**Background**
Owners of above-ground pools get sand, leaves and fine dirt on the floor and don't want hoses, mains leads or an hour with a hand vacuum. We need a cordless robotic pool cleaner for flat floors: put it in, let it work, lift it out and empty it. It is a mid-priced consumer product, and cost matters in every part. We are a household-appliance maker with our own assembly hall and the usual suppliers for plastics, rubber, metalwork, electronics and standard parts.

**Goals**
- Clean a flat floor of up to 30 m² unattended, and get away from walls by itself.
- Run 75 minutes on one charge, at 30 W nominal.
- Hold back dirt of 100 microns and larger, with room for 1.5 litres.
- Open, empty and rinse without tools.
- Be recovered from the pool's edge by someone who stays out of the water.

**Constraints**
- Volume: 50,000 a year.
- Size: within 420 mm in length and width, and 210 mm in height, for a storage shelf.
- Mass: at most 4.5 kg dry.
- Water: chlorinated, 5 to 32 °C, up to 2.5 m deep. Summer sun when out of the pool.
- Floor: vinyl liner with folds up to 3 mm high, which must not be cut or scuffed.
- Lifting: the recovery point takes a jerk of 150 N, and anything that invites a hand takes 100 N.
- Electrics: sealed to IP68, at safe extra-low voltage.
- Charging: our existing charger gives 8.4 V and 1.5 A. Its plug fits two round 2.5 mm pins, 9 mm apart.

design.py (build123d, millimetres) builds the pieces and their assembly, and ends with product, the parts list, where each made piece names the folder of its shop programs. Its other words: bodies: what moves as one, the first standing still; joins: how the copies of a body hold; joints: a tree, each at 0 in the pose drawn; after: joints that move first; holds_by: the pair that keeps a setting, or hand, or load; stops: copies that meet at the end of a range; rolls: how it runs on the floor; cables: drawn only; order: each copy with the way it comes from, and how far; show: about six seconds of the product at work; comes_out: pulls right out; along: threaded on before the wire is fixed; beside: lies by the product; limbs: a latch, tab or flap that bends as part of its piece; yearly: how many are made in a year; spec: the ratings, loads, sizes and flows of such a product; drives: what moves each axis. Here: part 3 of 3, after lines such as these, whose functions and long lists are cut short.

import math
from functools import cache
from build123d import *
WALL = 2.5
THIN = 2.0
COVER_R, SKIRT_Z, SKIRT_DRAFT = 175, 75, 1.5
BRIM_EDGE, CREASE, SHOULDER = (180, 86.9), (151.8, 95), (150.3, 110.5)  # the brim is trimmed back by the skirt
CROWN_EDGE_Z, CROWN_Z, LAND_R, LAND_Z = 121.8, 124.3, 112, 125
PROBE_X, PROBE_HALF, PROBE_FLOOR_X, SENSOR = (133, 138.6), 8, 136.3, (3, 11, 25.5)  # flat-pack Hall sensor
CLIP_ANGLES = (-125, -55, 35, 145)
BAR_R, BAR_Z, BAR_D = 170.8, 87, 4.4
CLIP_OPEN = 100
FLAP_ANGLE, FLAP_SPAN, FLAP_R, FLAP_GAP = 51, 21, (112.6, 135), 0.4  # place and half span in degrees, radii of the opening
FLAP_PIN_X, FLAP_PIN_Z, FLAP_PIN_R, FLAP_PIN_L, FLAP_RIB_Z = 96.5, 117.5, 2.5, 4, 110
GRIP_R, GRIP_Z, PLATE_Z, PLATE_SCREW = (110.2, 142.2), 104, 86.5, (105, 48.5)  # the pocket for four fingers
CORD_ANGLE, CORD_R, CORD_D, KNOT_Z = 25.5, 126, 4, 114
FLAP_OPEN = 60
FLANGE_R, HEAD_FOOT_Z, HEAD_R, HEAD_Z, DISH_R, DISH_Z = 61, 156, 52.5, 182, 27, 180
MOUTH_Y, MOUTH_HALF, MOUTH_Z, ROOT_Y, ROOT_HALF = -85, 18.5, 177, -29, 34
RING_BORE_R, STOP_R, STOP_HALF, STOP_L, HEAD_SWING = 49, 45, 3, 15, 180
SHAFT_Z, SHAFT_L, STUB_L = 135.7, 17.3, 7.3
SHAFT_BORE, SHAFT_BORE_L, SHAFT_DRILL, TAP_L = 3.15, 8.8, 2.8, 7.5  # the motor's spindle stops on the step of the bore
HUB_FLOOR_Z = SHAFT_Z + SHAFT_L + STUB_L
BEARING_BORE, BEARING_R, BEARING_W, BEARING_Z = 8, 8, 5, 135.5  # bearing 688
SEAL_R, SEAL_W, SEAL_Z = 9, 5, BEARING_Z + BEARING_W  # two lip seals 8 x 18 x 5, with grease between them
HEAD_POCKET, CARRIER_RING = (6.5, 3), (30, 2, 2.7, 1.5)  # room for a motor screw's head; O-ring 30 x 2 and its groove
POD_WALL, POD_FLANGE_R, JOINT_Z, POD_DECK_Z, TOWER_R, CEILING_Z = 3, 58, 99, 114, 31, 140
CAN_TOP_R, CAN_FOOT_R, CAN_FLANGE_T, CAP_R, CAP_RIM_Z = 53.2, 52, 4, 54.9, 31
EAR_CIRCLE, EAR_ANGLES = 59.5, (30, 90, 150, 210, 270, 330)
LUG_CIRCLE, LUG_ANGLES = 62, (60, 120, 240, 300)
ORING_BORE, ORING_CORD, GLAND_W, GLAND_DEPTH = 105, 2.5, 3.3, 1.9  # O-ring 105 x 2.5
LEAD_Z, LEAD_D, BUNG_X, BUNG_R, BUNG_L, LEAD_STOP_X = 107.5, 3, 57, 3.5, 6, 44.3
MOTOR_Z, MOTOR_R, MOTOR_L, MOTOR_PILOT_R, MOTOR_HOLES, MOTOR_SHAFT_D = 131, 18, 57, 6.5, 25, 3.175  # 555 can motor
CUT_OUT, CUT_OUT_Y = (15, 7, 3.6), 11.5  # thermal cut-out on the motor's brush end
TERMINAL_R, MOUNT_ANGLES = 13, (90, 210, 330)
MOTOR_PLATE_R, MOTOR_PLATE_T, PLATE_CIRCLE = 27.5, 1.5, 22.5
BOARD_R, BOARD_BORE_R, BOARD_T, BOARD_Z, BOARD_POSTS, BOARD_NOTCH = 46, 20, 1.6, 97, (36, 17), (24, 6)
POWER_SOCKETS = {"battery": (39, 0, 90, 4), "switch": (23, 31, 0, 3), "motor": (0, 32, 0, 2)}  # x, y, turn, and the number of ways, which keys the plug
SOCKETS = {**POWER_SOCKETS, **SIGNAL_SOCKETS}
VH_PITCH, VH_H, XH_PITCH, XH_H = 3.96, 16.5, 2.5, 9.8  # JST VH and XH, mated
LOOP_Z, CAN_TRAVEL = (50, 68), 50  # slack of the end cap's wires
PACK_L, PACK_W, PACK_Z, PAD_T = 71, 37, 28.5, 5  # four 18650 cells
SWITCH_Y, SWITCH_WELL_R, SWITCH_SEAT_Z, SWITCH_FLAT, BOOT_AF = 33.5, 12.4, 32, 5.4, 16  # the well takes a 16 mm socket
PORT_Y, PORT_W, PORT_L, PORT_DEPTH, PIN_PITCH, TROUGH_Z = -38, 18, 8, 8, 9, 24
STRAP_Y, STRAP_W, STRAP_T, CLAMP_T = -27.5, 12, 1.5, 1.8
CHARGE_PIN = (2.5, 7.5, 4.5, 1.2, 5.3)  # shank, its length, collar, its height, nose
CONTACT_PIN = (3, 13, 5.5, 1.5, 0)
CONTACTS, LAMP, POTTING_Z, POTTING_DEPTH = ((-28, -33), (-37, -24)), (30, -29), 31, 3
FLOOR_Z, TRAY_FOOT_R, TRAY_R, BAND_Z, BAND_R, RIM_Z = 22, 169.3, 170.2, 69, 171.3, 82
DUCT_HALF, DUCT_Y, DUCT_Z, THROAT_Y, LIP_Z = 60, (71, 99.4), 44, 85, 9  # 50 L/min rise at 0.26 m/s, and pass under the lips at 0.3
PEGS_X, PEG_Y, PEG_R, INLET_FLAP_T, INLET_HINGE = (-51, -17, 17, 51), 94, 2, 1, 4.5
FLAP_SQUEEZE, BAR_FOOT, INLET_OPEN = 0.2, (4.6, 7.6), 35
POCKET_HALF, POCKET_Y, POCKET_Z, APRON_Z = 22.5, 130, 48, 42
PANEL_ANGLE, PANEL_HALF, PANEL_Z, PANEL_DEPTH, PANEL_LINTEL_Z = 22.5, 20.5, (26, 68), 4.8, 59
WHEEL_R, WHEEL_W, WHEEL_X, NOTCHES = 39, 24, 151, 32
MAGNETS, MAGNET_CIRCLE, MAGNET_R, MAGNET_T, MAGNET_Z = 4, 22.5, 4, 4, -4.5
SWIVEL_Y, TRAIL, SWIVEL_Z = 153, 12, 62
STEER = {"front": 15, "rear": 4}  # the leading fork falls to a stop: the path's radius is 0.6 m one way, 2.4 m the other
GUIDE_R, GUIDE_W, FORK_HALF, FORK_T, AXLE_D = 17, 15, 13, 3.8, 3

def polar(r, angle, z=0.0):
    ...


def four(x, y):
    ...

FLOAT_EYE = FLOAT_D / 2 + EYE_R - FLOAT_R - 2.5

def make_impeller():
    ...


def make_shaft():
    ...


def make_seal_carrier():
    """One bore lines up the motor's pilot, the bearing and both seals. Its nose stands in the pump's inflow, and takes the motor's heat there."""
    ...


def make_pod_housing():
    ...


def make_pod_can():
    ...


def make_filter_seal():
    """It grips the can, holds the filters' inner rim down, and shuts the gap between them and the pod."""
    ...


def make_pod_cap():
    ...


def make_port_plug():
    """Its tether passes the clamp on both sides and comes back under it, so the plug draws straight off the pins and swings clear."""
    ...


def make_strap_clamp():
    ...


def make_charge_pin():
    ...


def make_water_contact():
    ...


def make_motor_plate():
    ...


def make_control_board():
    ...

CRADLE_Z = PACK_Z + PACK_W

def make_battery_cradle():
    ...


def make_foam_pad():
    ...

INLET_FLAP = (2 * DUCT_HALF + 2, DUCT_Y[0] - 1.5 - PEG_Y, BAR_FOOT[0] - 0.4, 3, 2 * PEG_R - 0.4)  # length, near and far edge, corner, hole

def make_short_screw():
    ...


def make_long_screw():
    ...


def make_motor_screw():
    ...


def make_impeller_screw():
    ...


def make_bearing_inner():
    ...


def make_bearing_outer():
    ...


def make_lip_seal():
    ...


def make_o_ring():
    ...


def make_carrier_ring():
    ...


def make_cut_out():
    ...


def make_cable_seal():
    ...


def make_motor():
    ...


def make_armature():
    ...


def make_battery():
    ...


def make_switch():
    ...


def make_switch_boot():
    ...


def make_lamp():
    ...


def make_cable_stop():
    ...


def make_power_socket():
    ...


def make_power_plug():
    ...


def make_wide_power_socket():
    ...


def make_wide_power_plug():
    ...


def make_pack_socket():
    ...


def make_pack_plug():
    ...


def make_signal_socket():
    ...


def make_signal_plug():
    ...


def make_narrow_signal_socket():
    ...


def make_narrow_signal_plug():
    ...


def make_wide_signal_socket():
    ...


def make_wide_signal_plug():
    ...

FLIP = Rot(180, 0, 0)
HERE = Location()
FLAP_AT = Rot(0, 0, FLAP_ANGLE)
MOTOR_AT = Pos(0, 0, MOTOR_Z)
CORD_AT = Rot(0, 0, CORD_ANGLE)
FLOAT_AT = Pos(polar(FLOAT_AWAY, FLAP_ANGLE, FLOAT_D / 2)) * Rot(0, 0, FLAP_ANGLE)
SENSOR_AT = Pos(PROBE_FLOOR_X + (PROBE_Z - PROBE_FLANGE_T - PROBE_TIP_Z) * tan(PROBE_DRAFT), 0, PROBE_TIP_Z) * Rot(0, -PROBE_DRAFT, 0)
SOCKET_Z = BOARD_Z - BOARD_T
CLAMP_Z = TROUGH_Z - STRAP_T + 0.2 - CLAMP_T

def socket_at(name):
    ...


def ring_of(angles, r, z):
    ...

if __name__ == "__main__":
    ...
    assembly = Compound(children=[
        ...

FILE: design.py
        Pos(0, 0, DISH_Z) * make_short_screw(),  # Pivot screw-1
        HERE * make_impeller(),  # Impeller-1
        Pos(0, 0, HUB_FLOOR_Z + THIN) * make_impeller_screw(),  # Impeller screw-1
        Pos(0, 0, SHAFT_Z) * make_shaft(),  # Shaft-1
        Pos(0, 0, BEARING_Z) * make_bearing_inner(),  # Bearing inner ring-1
        Pos(0, 0, BEARING_Z) * make_bearing_outer(),  # Bearing outer ring-1
        *[Pos(0, 0, SEAL_Z + k * SEAL_W) * make_lip_seal() for k in (0, 1)],  # Lip seal
        HERE * make_seal_carrier(),  # Seal carrier-1
        Pos(0, 0, CEILING_Z + CARRIER_RING[3] / 2) * make_carrier_ring(),  # Carrier O-ring-1
        HERE * make_pod_housing(),  # Pod housing-1
        *[at * FLIP * make_long_screw() for at in ring_of(LUG_ANGLES, LUG_CIRCLE, JOINT_Z)],  # Lug screw
        Pos(BUNG_X - BUNG_L, 0, LEAD_Z) * Rot(0, 90, 0) * make_cable_seal(),  # Cable seal-1
        Pos(LEAD_STOP_X, 0, LEAD_Z) * Rot(0, 90, 0) * make_cable_stop(),  # Cable stop-1
        MOTOR_AT * make_motor(),  # Motor-1
        MOTOR_AT * make_armature(),  # Motor armature-1
        MOTOR_AT * Pos(0, CUT_OUT_Y, -MOTOR_L) * make_cut_out(),  # Thermal cut-out-1
        MOTOR_AT * make_motor_plate(),  # Motor plate-1
        *[MOTOR_AT * at * make_motor_screw() for at in ring_of((0, 180), MOTOR_HOLES / 2, MOTOR_PLATE_T)],  # Motor screw
        *[MOTOR_AT * at * FLIP * make_short_screw() for at in ring_of(MOUNT_ANGLES, PLATE_CIRCLE, 0)],  # Mount screw
        Pos(0, 0, BOARD_Z) * FLIP * make_control_board(),  # Control board-1
        socket_at("battery") * make_pack_socket(),  # Pack socket-1
        socket_at("battery") * make_pack_plug(),  # Pack plug-1
        socket_at("motor") * make_power_socket(),  # Power socket-1
        socket_at("motor") * make_power_plug(),  # Power plug-1
        socket_at("switch") * make_wide_power_socket(),  # Wide power socket-1
        socket_at("switch") * make_wide_power_plug(),  # Wide power plug-1
        *[socket_at(name) * make_signal_socket() for name in ("lamp", "water")],  # Signal socket
        *[socket_at(name) * make_signal_plug() for name in ("lamp", "water")],  # Signal plug
        socket_at("charge") * make_narrow_signal_socket(),  # Narrow signal socket-1
        socket_at("charge") * make_narrow_signal_plug(),  # Narrow signal plug-1
        socket_at("probe") * make_wide_signal_socket(),  # Wide signal socket-1
        socket_at("probe") * make_wide_signal_plug(),  # Wide signal plug-1
        HERE * make_battery_cradle(),  # Battery cradle-1
        *[Pos(*at, SOCKET_Z - THIN) * FLIP * make_long_screw() for at in four(*BOARD_POSTS)],  # Cradle screw
        Pos(0, 0, PACK_Z) * make_battery(),  # Battery pack-1
        Pos(0, 0, FLOOR_Z + POD_WALL) * make_foam_pad(),  # Foam pad-1
        Pos(0, 0, JOINT_Z - GLAND_DEPTH / 2) * make_o_ring(),  # Pod O-ring-1
        HERE * make_pod_can(),  # Pod can-1
        *[at * FLIP * make_long_screw() for at in ring_of(EAR_ANGLES, EAR_CIRCLE, JOINT_Z - CAN_FLANGE_T)],  # Can screw
        HERE * make_filter_seal(),  # Filter seal-1
        HERE * make_pod_cap(),  # Pod cap-1
        Pos(0, SWITCH_Y, SWITCH_SEAT_Z + WALL) * make_switch(),  # Power switch-1
        Pos(0, SWITCH_Y, SWITCH_SEAT_Z) * make_switch_boot(),  # Switch boot-1
        Pos(*LAMP, POTTING_Z + 1) * FLIP * make_lamp(),  # Lamp-1
        *[Pos(*at, FLOOR_Z) * FLIP * make_water_contact() for at in CONTACTS],  # Water contact
        *[Pos(side * PIN_PITCH / 2, PORT_Y, TROUGH_Z + PORT_DEPTH) * FLIP * make_charge_pin() for side in (-1, 1)],  # Charge pin
        Pos(0, PORT_Y, TROUGH_Z) * make_port_plug(),  # Port plug-1
        Pos(0, STRAP_Y, CLAMP_Z) * make_strap_clamp(),  # Strap clamp-1
        Pos(0, STRAP_Y, CLAMP_Z) * FLIP * make_short_screw(),  # Strap screw-1
    ])

# ---------------------------------------------------------------- product

GREY, BLUE, BLACK, WHITE = "#45484f plastic", "#3cc3e6 plastic", "#18181a plastic", "white plastic"
STAINLESS = {"material": "stainless steel 316", "finish": "stainless steel"}


def made(name, material, finish, **more):
    return {name: {"folder": name.lower().replace(" ", "_"), "material": material, "finish": finish, **more}}


def bought(name, what, **more):
    return {name: {"bought": what, **more}}


def copies(name, count):
    return [f"{name}-{k + 1}" for k in range(count)]


def thread(male, d, pitch, start, end):
    return {"male": male, "d": d, "pitch": pitch, "from": list(start), "to": list(end)}


MOTOR = "brushed DC motor, 555 can with flux ring, 7.4 V 4 A 30 W, 2000 rpm, 8 A stall, knurled shaft"
PIECES = {
    **made("Tray", "PC", "clear"), **made("Side panel", "PC", "clear"), **made("Drain flap", "silicone", "clear"),
    **made("Inlet flap", "rubber EPDM", "#3cb4dc rubber"), **made("Flap bar", "PC", "clear"), **made("Long brush", "TPE", "#26272a plastic"), **made("Short brush", "TPE", "#26272a plastic"),
    **made("Ballast", "mild steel S235", "#5c6a6e paint"), **made("Ballast lid", "PC", "clear"),
    **made("Filter frame", "PP", WHITE),
    "Standard filter mesh": {"folder": "mesh", "material": "fabric", "finish": "white fabric"},  # woven polyester, 150 microns, drawn as a closed sheet
    "Fine filter mesh": {"folder": "mesh", "material": "fabric", "finish": "white fabric"},  # woven polyester, 70 microns, drawn as a closed sheet
    **made("Drain mesh", "fabric", "white fabric"), **made("Weep mesh", "fabric", "white fabric"),  # woven polyester, 70 microns, drawn as closed sheets
    **made("Wheel pin", "acetal (POM)", WHITE), **made("Wheel hub", "ASA", "#585a61 plastic"), **made("Tyre", "TPE", BLUE), **made("Hub cap", "ASA", "#585a61 plastic"),
    **made("Fork", "acetal (POM)", BLACK), **made("Guide wheel", "acetal (POM)", BLACK), **made("Swivel cap", "acetal (POM)", WHITE),

    **made("Cover", "ASA", GREY), **made("Long trim", "ASA", "#4fe0f5 plastic"), **made("Short trim", "ASA", "#4fe0f5 plastic"), **made("Clip", "PC", "clear"),
    **made("Carrying flap", "ASA", GREY), **made("Inner plate", "ASA", GREY), **made("Probe holder", "ASA", BLACK), **made("Ring float", "PP", BLUE), **made("Float base", "PP", BLUE),
    **made("Dome ring", "PC", "clear"), **made("Shroud", "ASA", BLUE), **made("Inner head", "PC", "clear"), **made("Thrust washer", "acetal (POM)", WHITE),
    **made("Head ring", "PC", "clear"), **made("Head cover", "PC", "clear"), **made("Pivot cap", "acetal (POM)", WHITE), **made("Impeller", "PP-GF30", BLUE),
    **made("Shaft", "stainless steel 316", "stainless steel", threads=[thread(False, 3, 0.5, (0, 0, SHAFT_L + STUB_L), (0, 0, SHAFT_L + STUB_L - TAP_L))]),
    **made("Pod housing", "PC-ABS", BLACK), **made("Pod can", "PC-ABS", "#4aa9cc plastic"), **made("Pod cap", "PC-ABS", "#4aa9cc plastic"),
    **made("Seal carrier", "aluminium 6061-T6", "aluminium"), **made("Filter seal", "silicone", "white rubber"),
    **made("Motor plate", "galvanised steel DX51D", "zinc steel"), **made("Control board", "FR4", "green"),
    **made("Battery cradle", "PC-ABS", BLACK), **made("Foam pad", "foam", "black foam"),
    **made("Water contact", "stainless steel 316", "stainless steel"), **made("Charge pin", "brass C260", "gold"),
    **made("Port plug", "silicone", "white rubber"), **made("Strap clamp", "PC-ABS", "#4aa9cc plastic"),
    **bought("Motor", MOTOR, finish="zinc steel", material="steel", grams=165, threads=[thread(False, 3, 0.5, (x, 0, 0), (x, 0, -5)) for x in (-MOTOR_HOLES / 2, MOTOR_HOLES / 2)]),
    **bought("Motor armature", MOTOR, finish="steel", material="steel", grams=80),
    **bought("Bearing inner ring", "BEARING 688", **STAINLESS), **bought("Bearing outer ring", "BEARING 688", **STAINLESS),
    **bought("Lip seal", "radial shaft seal 8 x 18 x 5, double lip, FKM, stainless spring, greased", finish="black rubber", material="rubber FKM", grams=1.5),
    **bought("Pod O-ring", "ORING 105x2.5", finish="red rubber", material="silicone"), **bought("Carrier O-ring", "ORING 30x2", finish="red rubber", material="silicone"),
    **bought("Thermal cut-out", "bimetal thermal cut-out KSD9700, opens at 90 C, 24 V 10 A", finish=WHITE, material="PBT-GF30", grams=1.5),
    **bought("Cable seal", "cable seal grommet 3 x 7.6 x 6, EPDM", finish="black rubber", material="rubber EPDM", grams=0.3),
    **bought("Battery pack", "lithium-ion battery pack 2S2P 18650, 7.4 V 6800 mAh, with protection board and NTC thermistor", finish="#2a5db0 plastic", material="PVC", grams=208),
    **bought("Power switch", "latching push switch M12, 24 V 10 A", finish="black plastic", material="PA6", grams=7, threads=[thread(True, 12, 0.75, (0, 0, 0), (0, 0, -7))]),
    **bought("Switch boot", "sealing boot with nut M12 x 0.75, silicone, IP68", finish="white rubber", material="silicone", grams=2.5, threads=[thread(False, 12, 0.75, (0, 0, 0), (0, 0, -5))]),
    **bought("Lamp", "LED 5", finish="#3060ff plastic"),
    **bought("Wheel sensor", "Hall sensor, flat pack 25.5 x 11 x 3, potted on its lead, 5 V 5 mA, IP68", finish="black plastic", material="PA6", grams=3),
    **bought("Cable stop", "strain relief crimp ring for 3 mm cable, brass", finish="brass", material="brass", grams=0.2),  # crimped on the sensor's lead; it bears on the pod's wall
    **bought("Power socket", "connector JST VH 2-pole, 10 A, latching", finish=WHITE, material="PA6", grams=0.7), **bought("Power plug", "connector JST VH 2-pole, 10 A, latching", finish=WHITE, material="PA6", grams=0.7),
    **{f"Wide power {half}": {"bought": "connector JST VH 3-pole, middle way empty, 10 A, latching", "finish": WHITE, "material": "PA6", "grams": 0.9} for half in ("socket", "plug")},
    **{f"Pack {half}": {"bought": "connector JST VH 4-pole, both middle ways empty, 10 A, latching", "finish": WHITE, "material": "PA6", "grams": 1.1} for half in ("socket", "plug")},
    **bought("Signal socket", "connector JST XH 3-pole, 3 A", finish=WHITE, material="PA6", grams=0.4), **bought("Signal plug", "connector JST XH 3-pole, 3 A", finish=WHITE, material="PA6", grams=0.3),
    **bought("Narrow signal socket", "connector JST XH 2-pole, 3 A", finish=WHITE, material="PA6", grams=0.3), **bought("Narrow signal plug", "connector JST XH 2-pole, 3 A", finish=WHITE, material="PA6", grams=0.2),
    **bought("Wide signal socket", "connector JST XH 4-pole, 3 A", finish=WHITE, material="PA6", grams=0.5), **bought("Wide signal plug", "connector JST XH 4-pole, 3 A", finish=WHITE, material="PA6", grams=0.4),
    **bought("Magnet", "MAGNET 8x4"),  # epoxy-coated against pool water
    **bought("Guide axle", "knurled pin 3 x 26, stainless", grams=1.4, **STAINLESS),  # its knurled end, 3.2 across, bites into the fork; drawn plain
    **bought("Wheel washer", "large washer ISO 7093 M4", grams=0.8, **STAINLESS), **bought("Wheel screw", "TAPPING 3.5x13", **STAINLESS),
    **bought("Motor screw", "ISO7045 M3x5", **STAINLESS), **bought("Impeller screw", "ISO7045 M3x8", **STAINLESS),  # both with a locking patch, which is not drawn
    **{f"{use} screw": {"bought": "TAPPING 2.9x9.5", **STAINLESS} for use in ("Swivel", "Probe", "Dome", "Shroud", "Pivot", "Mount", "Strap")},
    **{f"{use} screw": {"bought": "TAPPING 2.9x13", **STAINLESS} for use in ("Head", "Lug", "Cradle", "Can", "Plate")},
}

UP, DOWN, EAST, WEST, NORTH, SOUTH = (0, 0, 1), (0, 0, -1), (1, 0, 0), (-1, 0, 0), (0, 1, 0), (0, -1, 0)
CLIPS = [f"clip {k + 1}" for k in range(len(CLIP_ANGLES))]


def spot(place, *xyz):
    return tuple((place * Pos(*xyz)).position)


def put(names, way=None, travel=0, **more):
    step = {"put": [names] if isinstance(names, str) else names, **more}
    return {**step, "from": list(way), "travel": travel} if way else step


def group(name, *steps):
    return {"group": name, "steps": list(steps)}


def hinge(name, on, moves, at, axis, **more):
    return {"name": name, "type": "hinge", "on": on, "moves": moves, "at": list(at), "axis": list(axis), **more}


def lead(d, colour, *points):
    return {"d": d, "finish": f"{colour} rubber", "through": [["cover", list(at), list(way)] for at, way in points]}


def pole(name, side):
    """Where a wire enters its plug."""
    power = name in POWER_SOCKETS
    x, y, turn, ways = SOCKETS[name]
    dx, dy, _ = polar(side * (ways - 1) / 2 * (VH_PITCH if power else XH_PITCH), turn)
    return (x + dx, y + dy, SOCKET_Z - (VH_H if power else XH_H)), UP


def service_lead(d, colour, start, turn, name, side):
    """A wire from the end cap, with a loop that lets the can hang 70 mm low while it is plugged in. It comes down again at turn."""
    (low, high), (end, _) = LOOP_Z, pole(name, side)
    a, b, c = Vector(*start[:2]), Vector(*turn), Vector(*end[:2])
    over, under = (a + b) / 2 + (0, 0, high + (b - a).length / 2), (b + c) / 2 + (0, 0, low - (c - b).length / 2)
    return lead(d, colour, (start, UP), ((a.X, a.Y, high), UP), (over, (b - a).normalized()), ((*turn, high), DOWN), ((*turn, low), DOWN), (under, (c - b).normalized()), ((c.X, c.Y, low), UP), (end, UP))


def pack_lead(side, colour):
    """A wire from the pack, which goes in with the can: it has the same slack, in a loop beside the pack's end."""
    x, z = PACK_L / 2 + 7.2 + 1.1 * side, PACK_Z + 24 + 1.1 * side
    return lead(2, colour, ((PACK_L / 2, 6, z), EAST), ((x, -1, z), SOUTH), ((x, -8, z), SOUTH), ((x, -16, z - 9), DOWN), ((x, -7, PACK_Z + 5), NORTH), ((x, 7, PACK_Z + 5), NORTH), ((x, 16, PACK_Z + 14), UP),
                ((x + 1.5, 7, CRADLE_Z), (0, -0.5, 1)), pole("battery", side))


POLES = ((1, "red"), (-1, "black"))
# Rails: pack 7.4 V, 3.6 A running and 8 A at the start, through the 8 A fuse F1 and the switch to the bridge; 5 V, 20 mA from U1 for the controller, lamp and sensor.
# Motor: bridge Q1 to Q4, 1 mm2 pair to J2; the controller reads shunt R1 and stops it if it jams; if that fails, the cut-out in its red lead opens. Pack: 1 mm2 pair to J1. Switch: 1 mm2 pair to J3; it cuts the bridge and the controller.
# Charge pins, 8.4 V 1.5 A: J4, through diode D1, which leaves the pack at 8.15 V. Water contacts: J5. Wheel sensor: three-core lead to J6. Lamp: J7.
# J1 to J4 and J6 each take a plug of their own; J5 and J7 are alike.
CABLES = [
    *(pack_lead(side, colour) for side, colour in POLES),
    *(service_lead(2, "red", (3 * side, SWITCH_Y, SWITCH_SEAT_Z + WALL + 21), turn, "switch", side) for side, turn in ((1, (15, 43)), (-1, (10, 25)))),
    lead(2, "black", (spot(MOTOR_AT, -TERMINAL_R, 2, -MOTOR_L - 3.5), NORTH), (tuple(Vector(pole("motor", -1)[0]) - Vector(0, 8, 8)), NORTH), pole("motor", -1)),
    lead(1.8, "red", (spot(MOTOR_AT, TERMINAL_R, 2, -MOTOR_L - 3), NORTH), (spot(MOTOR_AT, CUT_OUT[0] / 2, CUT_OUT_Y - 1.7, -MOTOR_L - CUT_OUT[2] / 2), WEST)),
    lead(1.8, "red", (spot(MOTOR_AT, CUT_OUT[0] / 2, CUT_OUT_Y + 1.7, -MOTOR_L - CUT_OUT[2] / 2), EAST), (spot(MOTOR_AT, TERMINAL_R + 0.5, CUT_OUT_Y + 8, -MOTOR_L - 3), NORTH),
         (tuple(Vector(pole("motor", 1)[0]) + Vector(4, -4, -7)), (-1, 1, 0.3)), pole("motor", 1)),
    *(service_lead(1.5, colour, (side * PIN_PITCH / 2, PORT_Y, TROUGH_Z + PORT_DEPTH + CHARGE_PIN[1]), (3 * side, -27), "charge", side) for side, colour in POLES),
    *(service_lead(1.2, "yellow", (*at, FLOOR_Z + CONTACT_PIN[1]), (4 * side - 19, -26), "water", side) for at, (side, _) in zip(CONTACTS, POLES)),
    *(service_lead(1.2, colour, (LAMP[0] + 1.25 * side, LAMP[1], POTTING_Z + 5), (14 + 2 * side, -26), "lamp", side) for side, colour in POLES),
    lead(LEAD_D, "black", (spot(SENSOR_AT, -SENSOR[0] / 2 - 0.1, 0, SENSOR[2]), UP), (spot(SENSOR_AT, -SENSOR[0] / 2 - 11, 0, SENSOR[2] + 11), WEST),
         ((BUNG_X + 8, 0, LEAD_Z), WEST), ((BOARD_NOTCH[0] + 11, 0, LEAD_Z), WEST), ((BOARD_NOTCH[0], 0, LEAD_Z - 11), DOWN),
         ((BOARD_NOTCH[0], 0, 84), DOWN), ((BOARD_NOTCH[0] - 1, -14, 70), SOUTH), pole("probe", 0)),
    # The float's cord is polypropylene, which floats. It is as long as the pool is deep, and knotted under the cover and at the float's eye; drawn short and without its knots
    {"d": CORD_D, "finish": "white fabric", "through": [["cover", list(spot(CORD_AT, CORD_R, 0, KNOT_Z)), list(UP)], ["cover", list(spot(CORD_AT, CORD_R, 0, CROWN_Z - 2)), list(UP)],
                                                        ["cover", list(spot(CORD_AT, CORD_R + 2 * CORD_D, 0, CROWN_Z - 2 + 2 * CORD_D)), list(polar(1, CORD_ANGLE))],
                                                        ["cover", list(spot(CORD_AT, SHOULDER[0] + 3, 2, SHOULDER[1] + 6)), list(polar(1, CORD_ANGLE + 15, -1.2))],
                                                        ["cover", list(polar(COVER_R + 6, FLAP_ANGLE - 9, 92)), list(polar(1, FLAP_ANGLE + 40, -1))],
                                                        ["tray", list(spot(FLOAT_AT, FLOAT_EYE + 5.5, 0, 35)), list(DOWN)], ["tray", list(spot(FLOAT_AT, FLOAT_EYE + 5.5, 0, -3)), list(DOWN)]]},
]

HEADERS, PLUGS = ([f"Pack {half}-1", f"Power {half}-1", f"Wide power {half}-1", *copies(f"Signal {half}", 2), f"Narrow signal {half}-1", f"Wide signal {half}-1"] for half in ("socket", "plug"))
ON_COVER = [
    "Cover-1", *copies("Long trim", 2), *copies("Short trim", 2), "Inner plate-1", *copies("Plate screw", 2), "Probe holder-1", "Wheel sensor-1", *copies("Probe screw", 2), "Dome ring-1", *copies("Dome screw", 4),
    "Shroud-1", *copies("Shroud screw", 2), "Inner head-1", *copies("Head screw", 4), "Thrust washer-1", "Pivot cap-1", "Pivot screw-1", "Bearing outer ring-1", *copies("Lip seal", 2), "Pod housing-1", *copies("Lug screw", 4),
    "Seal carrier-1", "Carrier O-ring-1", "Thermal cut-out-1", "Filter seal-1",
    "Cable seal-1", "Cable stop-1", "Motor-1", "Motor plate-1", *copies("Motor screw", 2), *copies("Mount screw", 3), "Control board-1", *HEADERS, *PLUGS,
    "Battery cradle-1", *copies("Cradle screw", 4), "Battery pack-1", "Foam pad-1", "Pod O-ring-1", "Pod can-1", *copies("Can screw", 6),
    "Pod cap-1", "Power switch-1", "Switch boot-1", "Lamp-1", *copies("Water contact", 2), *copies("Charge pin", 2), "Port plug-1", "Strap clamp-1", "Strap screw-1",
]
SIDES, ENDS = ((1, "left", WEST), (2, "right", EAST)), ((1, "front", -1), (2, "rear", 1))

product = {
    "name": "Cordless robotic pool cleaner",
    "yearly": 50000,
    "pieces": PIECES,
    "bodies": {
        "tray": ["Tray-1"],
        "cover": ON_COVER,
        "rotor": ["Motor armature-1", "Shaft-1", "Bearing inner ring-1", "Impeller-1", "Impeller screw-1"],
        "head": ["Head cover-1", "Head ring-1"],
        "flap": ["Carrying flap-1"],
        **{name: [f"Clip-{k + 1}"] for k, name in enumerate(CLIPS)},
        "left wheel": ["Wheel hub-1", "Tyre-1", "Hub cap-1"],
        "right wheel": ["Wheel hub-2", "Tyre-2", "Hub cap-2", *copies("Magnet", MAGNETS)],
        **{f"{end} fork": [f"Fork-{k}", f"Guide axle-{k}", f"Swivel cap-{k}", f"Swivel screw-{k}"] for k, end, _ in ENDS},
        **{f"{end} guide": [f"Guide wheel-{k}"] for k, end, _ in ENDS},
    },
    "joins": [  # clear PC is solvent-welded, face on face; the meshes are melted into their frames and seats by a hot die
        *([f"Drain mesh-{k}", "Tray-1", "weld"] for k in (1, 2)),
        *([f"Side panel-{k}", "Tray-1", "weld"] for k in (1, 2)),
        *([name, "Tray-1", "weld"] for name in copies("Weep mesh", 4) + copies("Ballast lid", 4) + copies("Flap bar", 2)),
        *([name, "Tray-1", "press"] for name in copies("Inlet flap", 2)),  # stretched over the pegs, and clamped by the bar
        *([name, "Tray-1", "press"] for name in copies("Long brush", 2) + copies("Short brush", 4)),
        ["Filter frame-1", "Standard filter mesh-1", "weld"], ["Filter frame-2", "Fine filter mesh-1", "weld"],
        ["Filter frame-1", "Tray-1", "rests"], ["Filter frame-2", "Filter frame-1", "rests"],  # the cover's seal wall and the pod's filter seal keep both rims down
        *([f"Tyre-{k}", f"Wheel hub-{k}", "overmould"] for k in (1, 2)),
        *([f"Hub cap-{k}", f"Wheel hub-{k}", "snap"] for k in (1, 2)),
        *([name, "Wheel hub-2", "glue"] for name in copies("Magnet", MAGNETS)),
        *([f"Guide axle-{k}", f"Fork-{k}", "press"] for k in (1, 2)),
        *([name, "Cover-1", "snap"] for name in copies("Long trim", 2) + copies("Short trim", 2)),
        ["Head cover-1", "Head ring-1", "weld"],
        ["Pod can-1", "Pod cap-1", "weld"], ["Ring float-1", "Float base-1", "weld"],  # ultrasonic; drawn standing on their directors, which melt and close the seam
        ["Shaft-1", "Motor armature-1", "press"],  # on the motor's knurl, drawn plain
        ["Bearing inner ring-1", "Shaft-1", "glue"],  # a slip fit with retaining compound, so that no force goes through the balls
        *([name, "Seal carrier-1", "press"] for name in ["Bearing outer ring-1", *copies("Lip seal", 2)]),
        ["Cable seal-1", "Pod housing-1", "press"], ["Filter seal-1", "Pod can-1", "press"], ["Thermal cut-out-1", "Motor-1", "glue"],
        *([name, "Pod cap-1", "glue"] for name in ["Lamp-1", *copies("Water contact", 2), *copies("Charge pin", 2)]),  # potted in epoxy from inside, which is not drawn
        *([name, "Control board-1", "solder"] for name in HEADERS),
        ["Port plug-1", "Pod cap-1", "press"], ["Foam pad-1", "Pod cap-1", "glue"], ["Wheel sensor-1", "Probe holder-1", "glue"],
    ],
    "joints": [
        {"name": "cover lift", "type": "slide", "on": "tray", "moves": "cover", "at": [0, 0, RIM_Z], "axis": list(UP), "range": [0, 80], "comes_out": True, "holds_by": "hand", "after": {name: 60 for name in CLIPS}},  # it is lifted right off, on no guide
        hinge("impeller", "cover", "rotor", (0, 0, BEARING_Z), UP),
        hinge("jet head", "cover", "head", (0, 0, DISH_Z), UP, range=[0, HEAD_SWING], holds_by="load"),
        hinge("carrying flap", "cover", "flap", spot(FLAP_AT, FLAP_PIN_X, 0, FLAP_PIN_Z), polar(1, FLAP_ANGLE - 90), range=[0, FLAP_OPEN], holds_by="hand"),
        *(hinge(name, "cover", name, polar(BAR_R, a, BAR_Z), polar(1, a - 90), range=[0, CLIP_OPEN], holds_by=[f"Clip-{k + 1}", "Tray-1"]) for k, (name, a) in enumerate(zip(CLIPS, CLIP_ANGLES))),
        *(hinge(f"{side} wheel", "tray", f"{side} wheel", (way[0] * (WHEEL_X + WHEEL_W / 2), 0, WHEEL_R), EAST) for _, side, way in SIDES),
        *(hinge(f"{end} steering", "tray", f"{end} fork", (0, sign * SWIVEL_Y, POCKET_Z), UP, range=[-STEER[end], STEER[end]], holds_by="load") for _, end, sign in ENDS),
        *(hinge(f"{end} guide wheel", f"{end} fork", f"{end} guide", (0, sign * (SWIVEL_Y + TRAIL), GUIDE_R), EAST) for _, end, sign in ENDS),
    ],
    "stops": [
        *({"joint": "jet head", "at": at, "between": ["Head ring-1", "Dome ring-1"]} for at in (0, HEAD_SWING)),
        *({"joint": f"{end} steering", "at": at, "between": [f"Fork-{k}", "Tray-1"]} for k, end, _ in ENDS for at in (-STEER[end], STEER[end])),
        {"joint": "carrying flap", "at": 0, "between": ["Carrying flap-1", "Inner plate-1"]},
        {"joint": "carrying flap", "at": FLAP_OPEN, "between": ["Carrying flap-1", "Cover-1"]},
        {"joint": "cover lift", "at": 0, "between": ["Cover-1", "Tray-1"]},
    ],
    "limbs": [{"name": f"{end} inlet", "of": f"Inlet flap-{k}", "box": [[-DUCT_HALF - 2, INLET_FLAP[1] - 1, -1], [DUCT_HALF + 2, -INLET_HINGE, 3]], "at": [0, sign * (PEG_Y - INLET_HINGE), DUCT_Z + INLET_FLAP_T], "axis": [-sign, 0, 0], "range": [0, 60]} for k, end, sign in ENDS],
    "drives": [{"joint": "impeller", "by": ["Motor-1", "Motor armature-1"], "rated": 0.065, "peak": 0.135, "speed": 12000}],  # 40 to 53 L/min, 0.9 N of thrust, 8 m/min
    "rolls": {"along": list(NORTH), "wheels": [["left wheel", "Tyre-1"], ["right wheel", "Tyre-2"], ["front guide wheel", "Guide wheel-1"], ["rear guide wheel", "Guide wheel-2"]]},
    "beside": ["Ring float-1", "Float base-1"],
    "cables": CABLES,
    "order": [
        group("carrier", put("Seal carrier-1"), put(["Bearing outer ring-1", "Bearing inner ring-1"], UP, 20), put("Lip seal-1", UP, 15), put("Lip seal-2", UP, 10)),
        # Heat-conducting paste lies on both faces of the motor plate
        group("drive", put(["Motor-1", "Motor armature-1"]), put("Thermal cut-out-1", DOWN, 10), put("Shaft-1", UP, 15), put("Motor plate-1", UP, 35), put(copies("Motor screw", 2), UP, 15), put("@carrier", UP, 30)),
        group("board", put("Control board-1"), put(HEADERS, DOWN, 10)),
        # The end cap is fitted, wired and potted while it lies open; the leads are crimped on the stainless contacts
        group("can", put("Pod cap-1"), put(["Lamp-1", "Power switch-1", "Foam pad-1"], UP, 25), put([*copies("Charge pin", 2), *copies("Water contact", 2), "Switch boot-1"], DOWN, 25), put("Pod can-1", UP, 35),
              put("Port plug-1", DOWN, 20), put("Strap clamp-1", DOWN, 10), put("Strap screw-1", DOWN, 15), put("Battery pack-1", UP, 75), put("Pod O-ring-1", UP, 10)),
        group("head", put("Head ring-1"), put("Head cover-1", UP, 10)),
        group("pump", put("Pod housing-1"), put("Carrier O-ring-1", DOWN, 50), put("@drive", DOWN, 75), put(copies("Mount screw", 3), DOWN, 75),
              put("Shroud-1", UP, 65), put(copies("Lug screw", 4), DOWN, 40), put("Impeller-1", UP, 15), put("Impeller screw-1", UP, 25), put("Dome ring-1", UP, 65), put(copies("Shroud screw", 2), UP, 35),
              put("Inner head-1", UP, 30), put(copies("Head screw", 4), UP, 40), put("Thrust washer-1", UP, 5), put("@head", UP, 35), put("Pivot cap-1", UP, 10), put("Pivot screw-1", UP, 15)),
        group("probe", put("Probe holder-1"), put("Wheel sensor-1", WEST, 10)),
        group("top", put("Cover-1"), put(copies("Long trim", 2), UP, 25), put(copies("Short trim", 2), UP, 25), put("Carrying flap-1", DOWN, 55), put("Inner plate-1", DOWN, 50), put(copies("Plate screw", 2), DOWN, 50),
              put("@pump", UP, 70), put(copies("Dome screw", 4), DOWN, 55), put("@probe", DOWN, 40), put(copies("Probe screw", 2), DOWN, 60),
              # The sensor's bare lead goes through its seal into the open pod, and gets its stop and its plug there
              put("Cable seal-1", path=[[12, 0, 0], [0, 0, -40]]), put("Cable stop-1", path=[[-10, 0, 0], [0, 0, -40]]),
              put("@board", DOWN, 35), put(["Power plug-1", "Wide signal plug-1"], DOWN, 30), put("Battery cradle-1", DOWN, 35), put(copies("Cradle screw", 4), DOWN, 60),
              # The can, with the pack in it, waits below the cradle while its five leads are plugged in
              put("Pack plug-1", path=[[0, 0, -9], [20, 0, 0]]), put(["Wide power plug-1", "Narrow signal plug-1", *copies("Signal plug", 2)], DOWN, 20), put("@can", DOWN, CAN_TRAVEL), put(copies("Can screw", 6), DOWN, 90),
              put("Filter seal-1", DOWN, 75)),
        group("float", put("Float base-1"), put("Ring float-1", UP, 10)),
        group("left wheel", put("Wheel hub-1"), put("Tyre-1", in_place="poured")),  # both tyres are injected over their hubs
        group("right wheel", put("Wheel hub-2"), put("Tyre-2", in_place="poured"), put(copies("Magnet", MAGNETS), WEST, 10)),
        *(group(f"{end} caster", put(f"Fork-{k}"), put(f"Guide wheel-{k}", DOWN, 25), put(f"Guide axle-{k}", EAST, 30)) for k, end, _ in ENDS),
        group("standard filter", put("Standard filter mesh-1"), put("Filter frame-1", UP, 10)),
        group("fine filter", put("Fine filter mesh-1"), put("Filter frame-2", UP, 10)),
        put("Tray-1"),
        put(copies("Weep mesh", 4) + copies("Ballast", 4) + copies("Inlet flap", 2), UP, 75),
        put(copies("Ballast lid", 4) + copies("Flap bar", 2), UP, 50),
        put(copies("Long brush", 2) + copies("Short brush", 4), DOWN, 12),
        *(step for k, a in ((1, 180 - PANEL_ANGLE), (2, -PANEL_ANGLE))
          for step in (put(f"Drain mesh-{k}", path=[list(polar(-1.5, a)), [0, 0, 65]]), put(f"Drain flap-{k}", polar(1, a), 12), put(f"Side panel-{k}", polar(1, a), 12))),
        *(step for k, side, way in SIDES for step in (put(f"Wheel pin-{k}", path=[[-46 * way[0], 0, 0], [0, 0, 70]]), put(f"@{side} wheel", way, 30), put(f"Wheel washer-{k}", way, 12),
                                                      put(f"Wheel screw-{k}", way, 22), put(f"Hub cap-{k}", way, 15))),
        *(step for k, end, _ in ENDS for step in (put(f"@{end} caster", DOWN, 45), put(f"Swivel cap-{k}", UP, 45), put(f"Swivel screw-{k}", UP, 40))),
        put("@standard filter", UP, 25),
        put("@fine filter", UP, 20),
        put("@top", UP, 80),
        # Each clip is snapped on its bar while open, then swung shut over the tray's bead; one step for both
        *(put(f"Clip-{k + 1}", polar(1, a), 15, turn={"at": list(polar(BAR_R, a, BAR_Z)), "axis": list(polar(1, a - 90)), "angle": 20}) for k, a in enumerate(CLIP_ANGLES)),
        put("@float", UP, 20),
    ],
    "show": [
        {"move": {"impeller": -1440, "roll": 260, "front inlet": INLET_OPEN, "rear inlet": INLET_OPEN, "rear steering": STEER["rear"]}, "seconds": 2, "steady": True},
        {"move": {"impeller": -360, "jet head": HEAD_SWING, "front steering": -STEER["front"], "rear steering": 0}, "seconds": 1.5},
        {"move": {"impeller": 1080, "roll": 0}, "seconds": 2, "steady": True},
        {"move": {"jet head": 0, "impeller": 0, "front steering": 0, "front inlet": 0, "rear inlet": 0}, "seconds": 1.2},
    ],
    "spec": {
        "size": [2 * COVER_R, None, 185],
        "grams": 3800,
        "volts": 7.4, "watts": 30, "run_hours": 1.25,
        "ip": 68,  # of the pod and the sensor; tray, cover and head flood
        "flows": [{"of": "water", "bar": 0.1, "in": [0, -(DUCT_Y[0] + THROAT_Y) / 2, FLOOR_Z + 3], "out": [0, MOUTH_Y + 3, HEAD_FOOT_Z + 9], "open": {"front inlet": INLET_OPEN, "rear inlet": INLET_OPEN}, "bore": 6}],
        # It leaves the water with 95 N, and drains to 37 N; the cord is jerked with half as much again
        "loads": [{"on": "Cover-1", "newtons": 150, "way": list(UP), "at": list(polar(CORD_R, CORD_ANGLE, KNOT_Z))},
                  {"on": "Cover-1", "newtons": 100, "way": list(UP), "at": list(polar(FLAP_R[1] + 1.5, FLAP_ANGLE, GRIP_Z))},
                  {"on": "Carrying flap-1", "newtons": 100, "way": list(UP)}],
    },
}
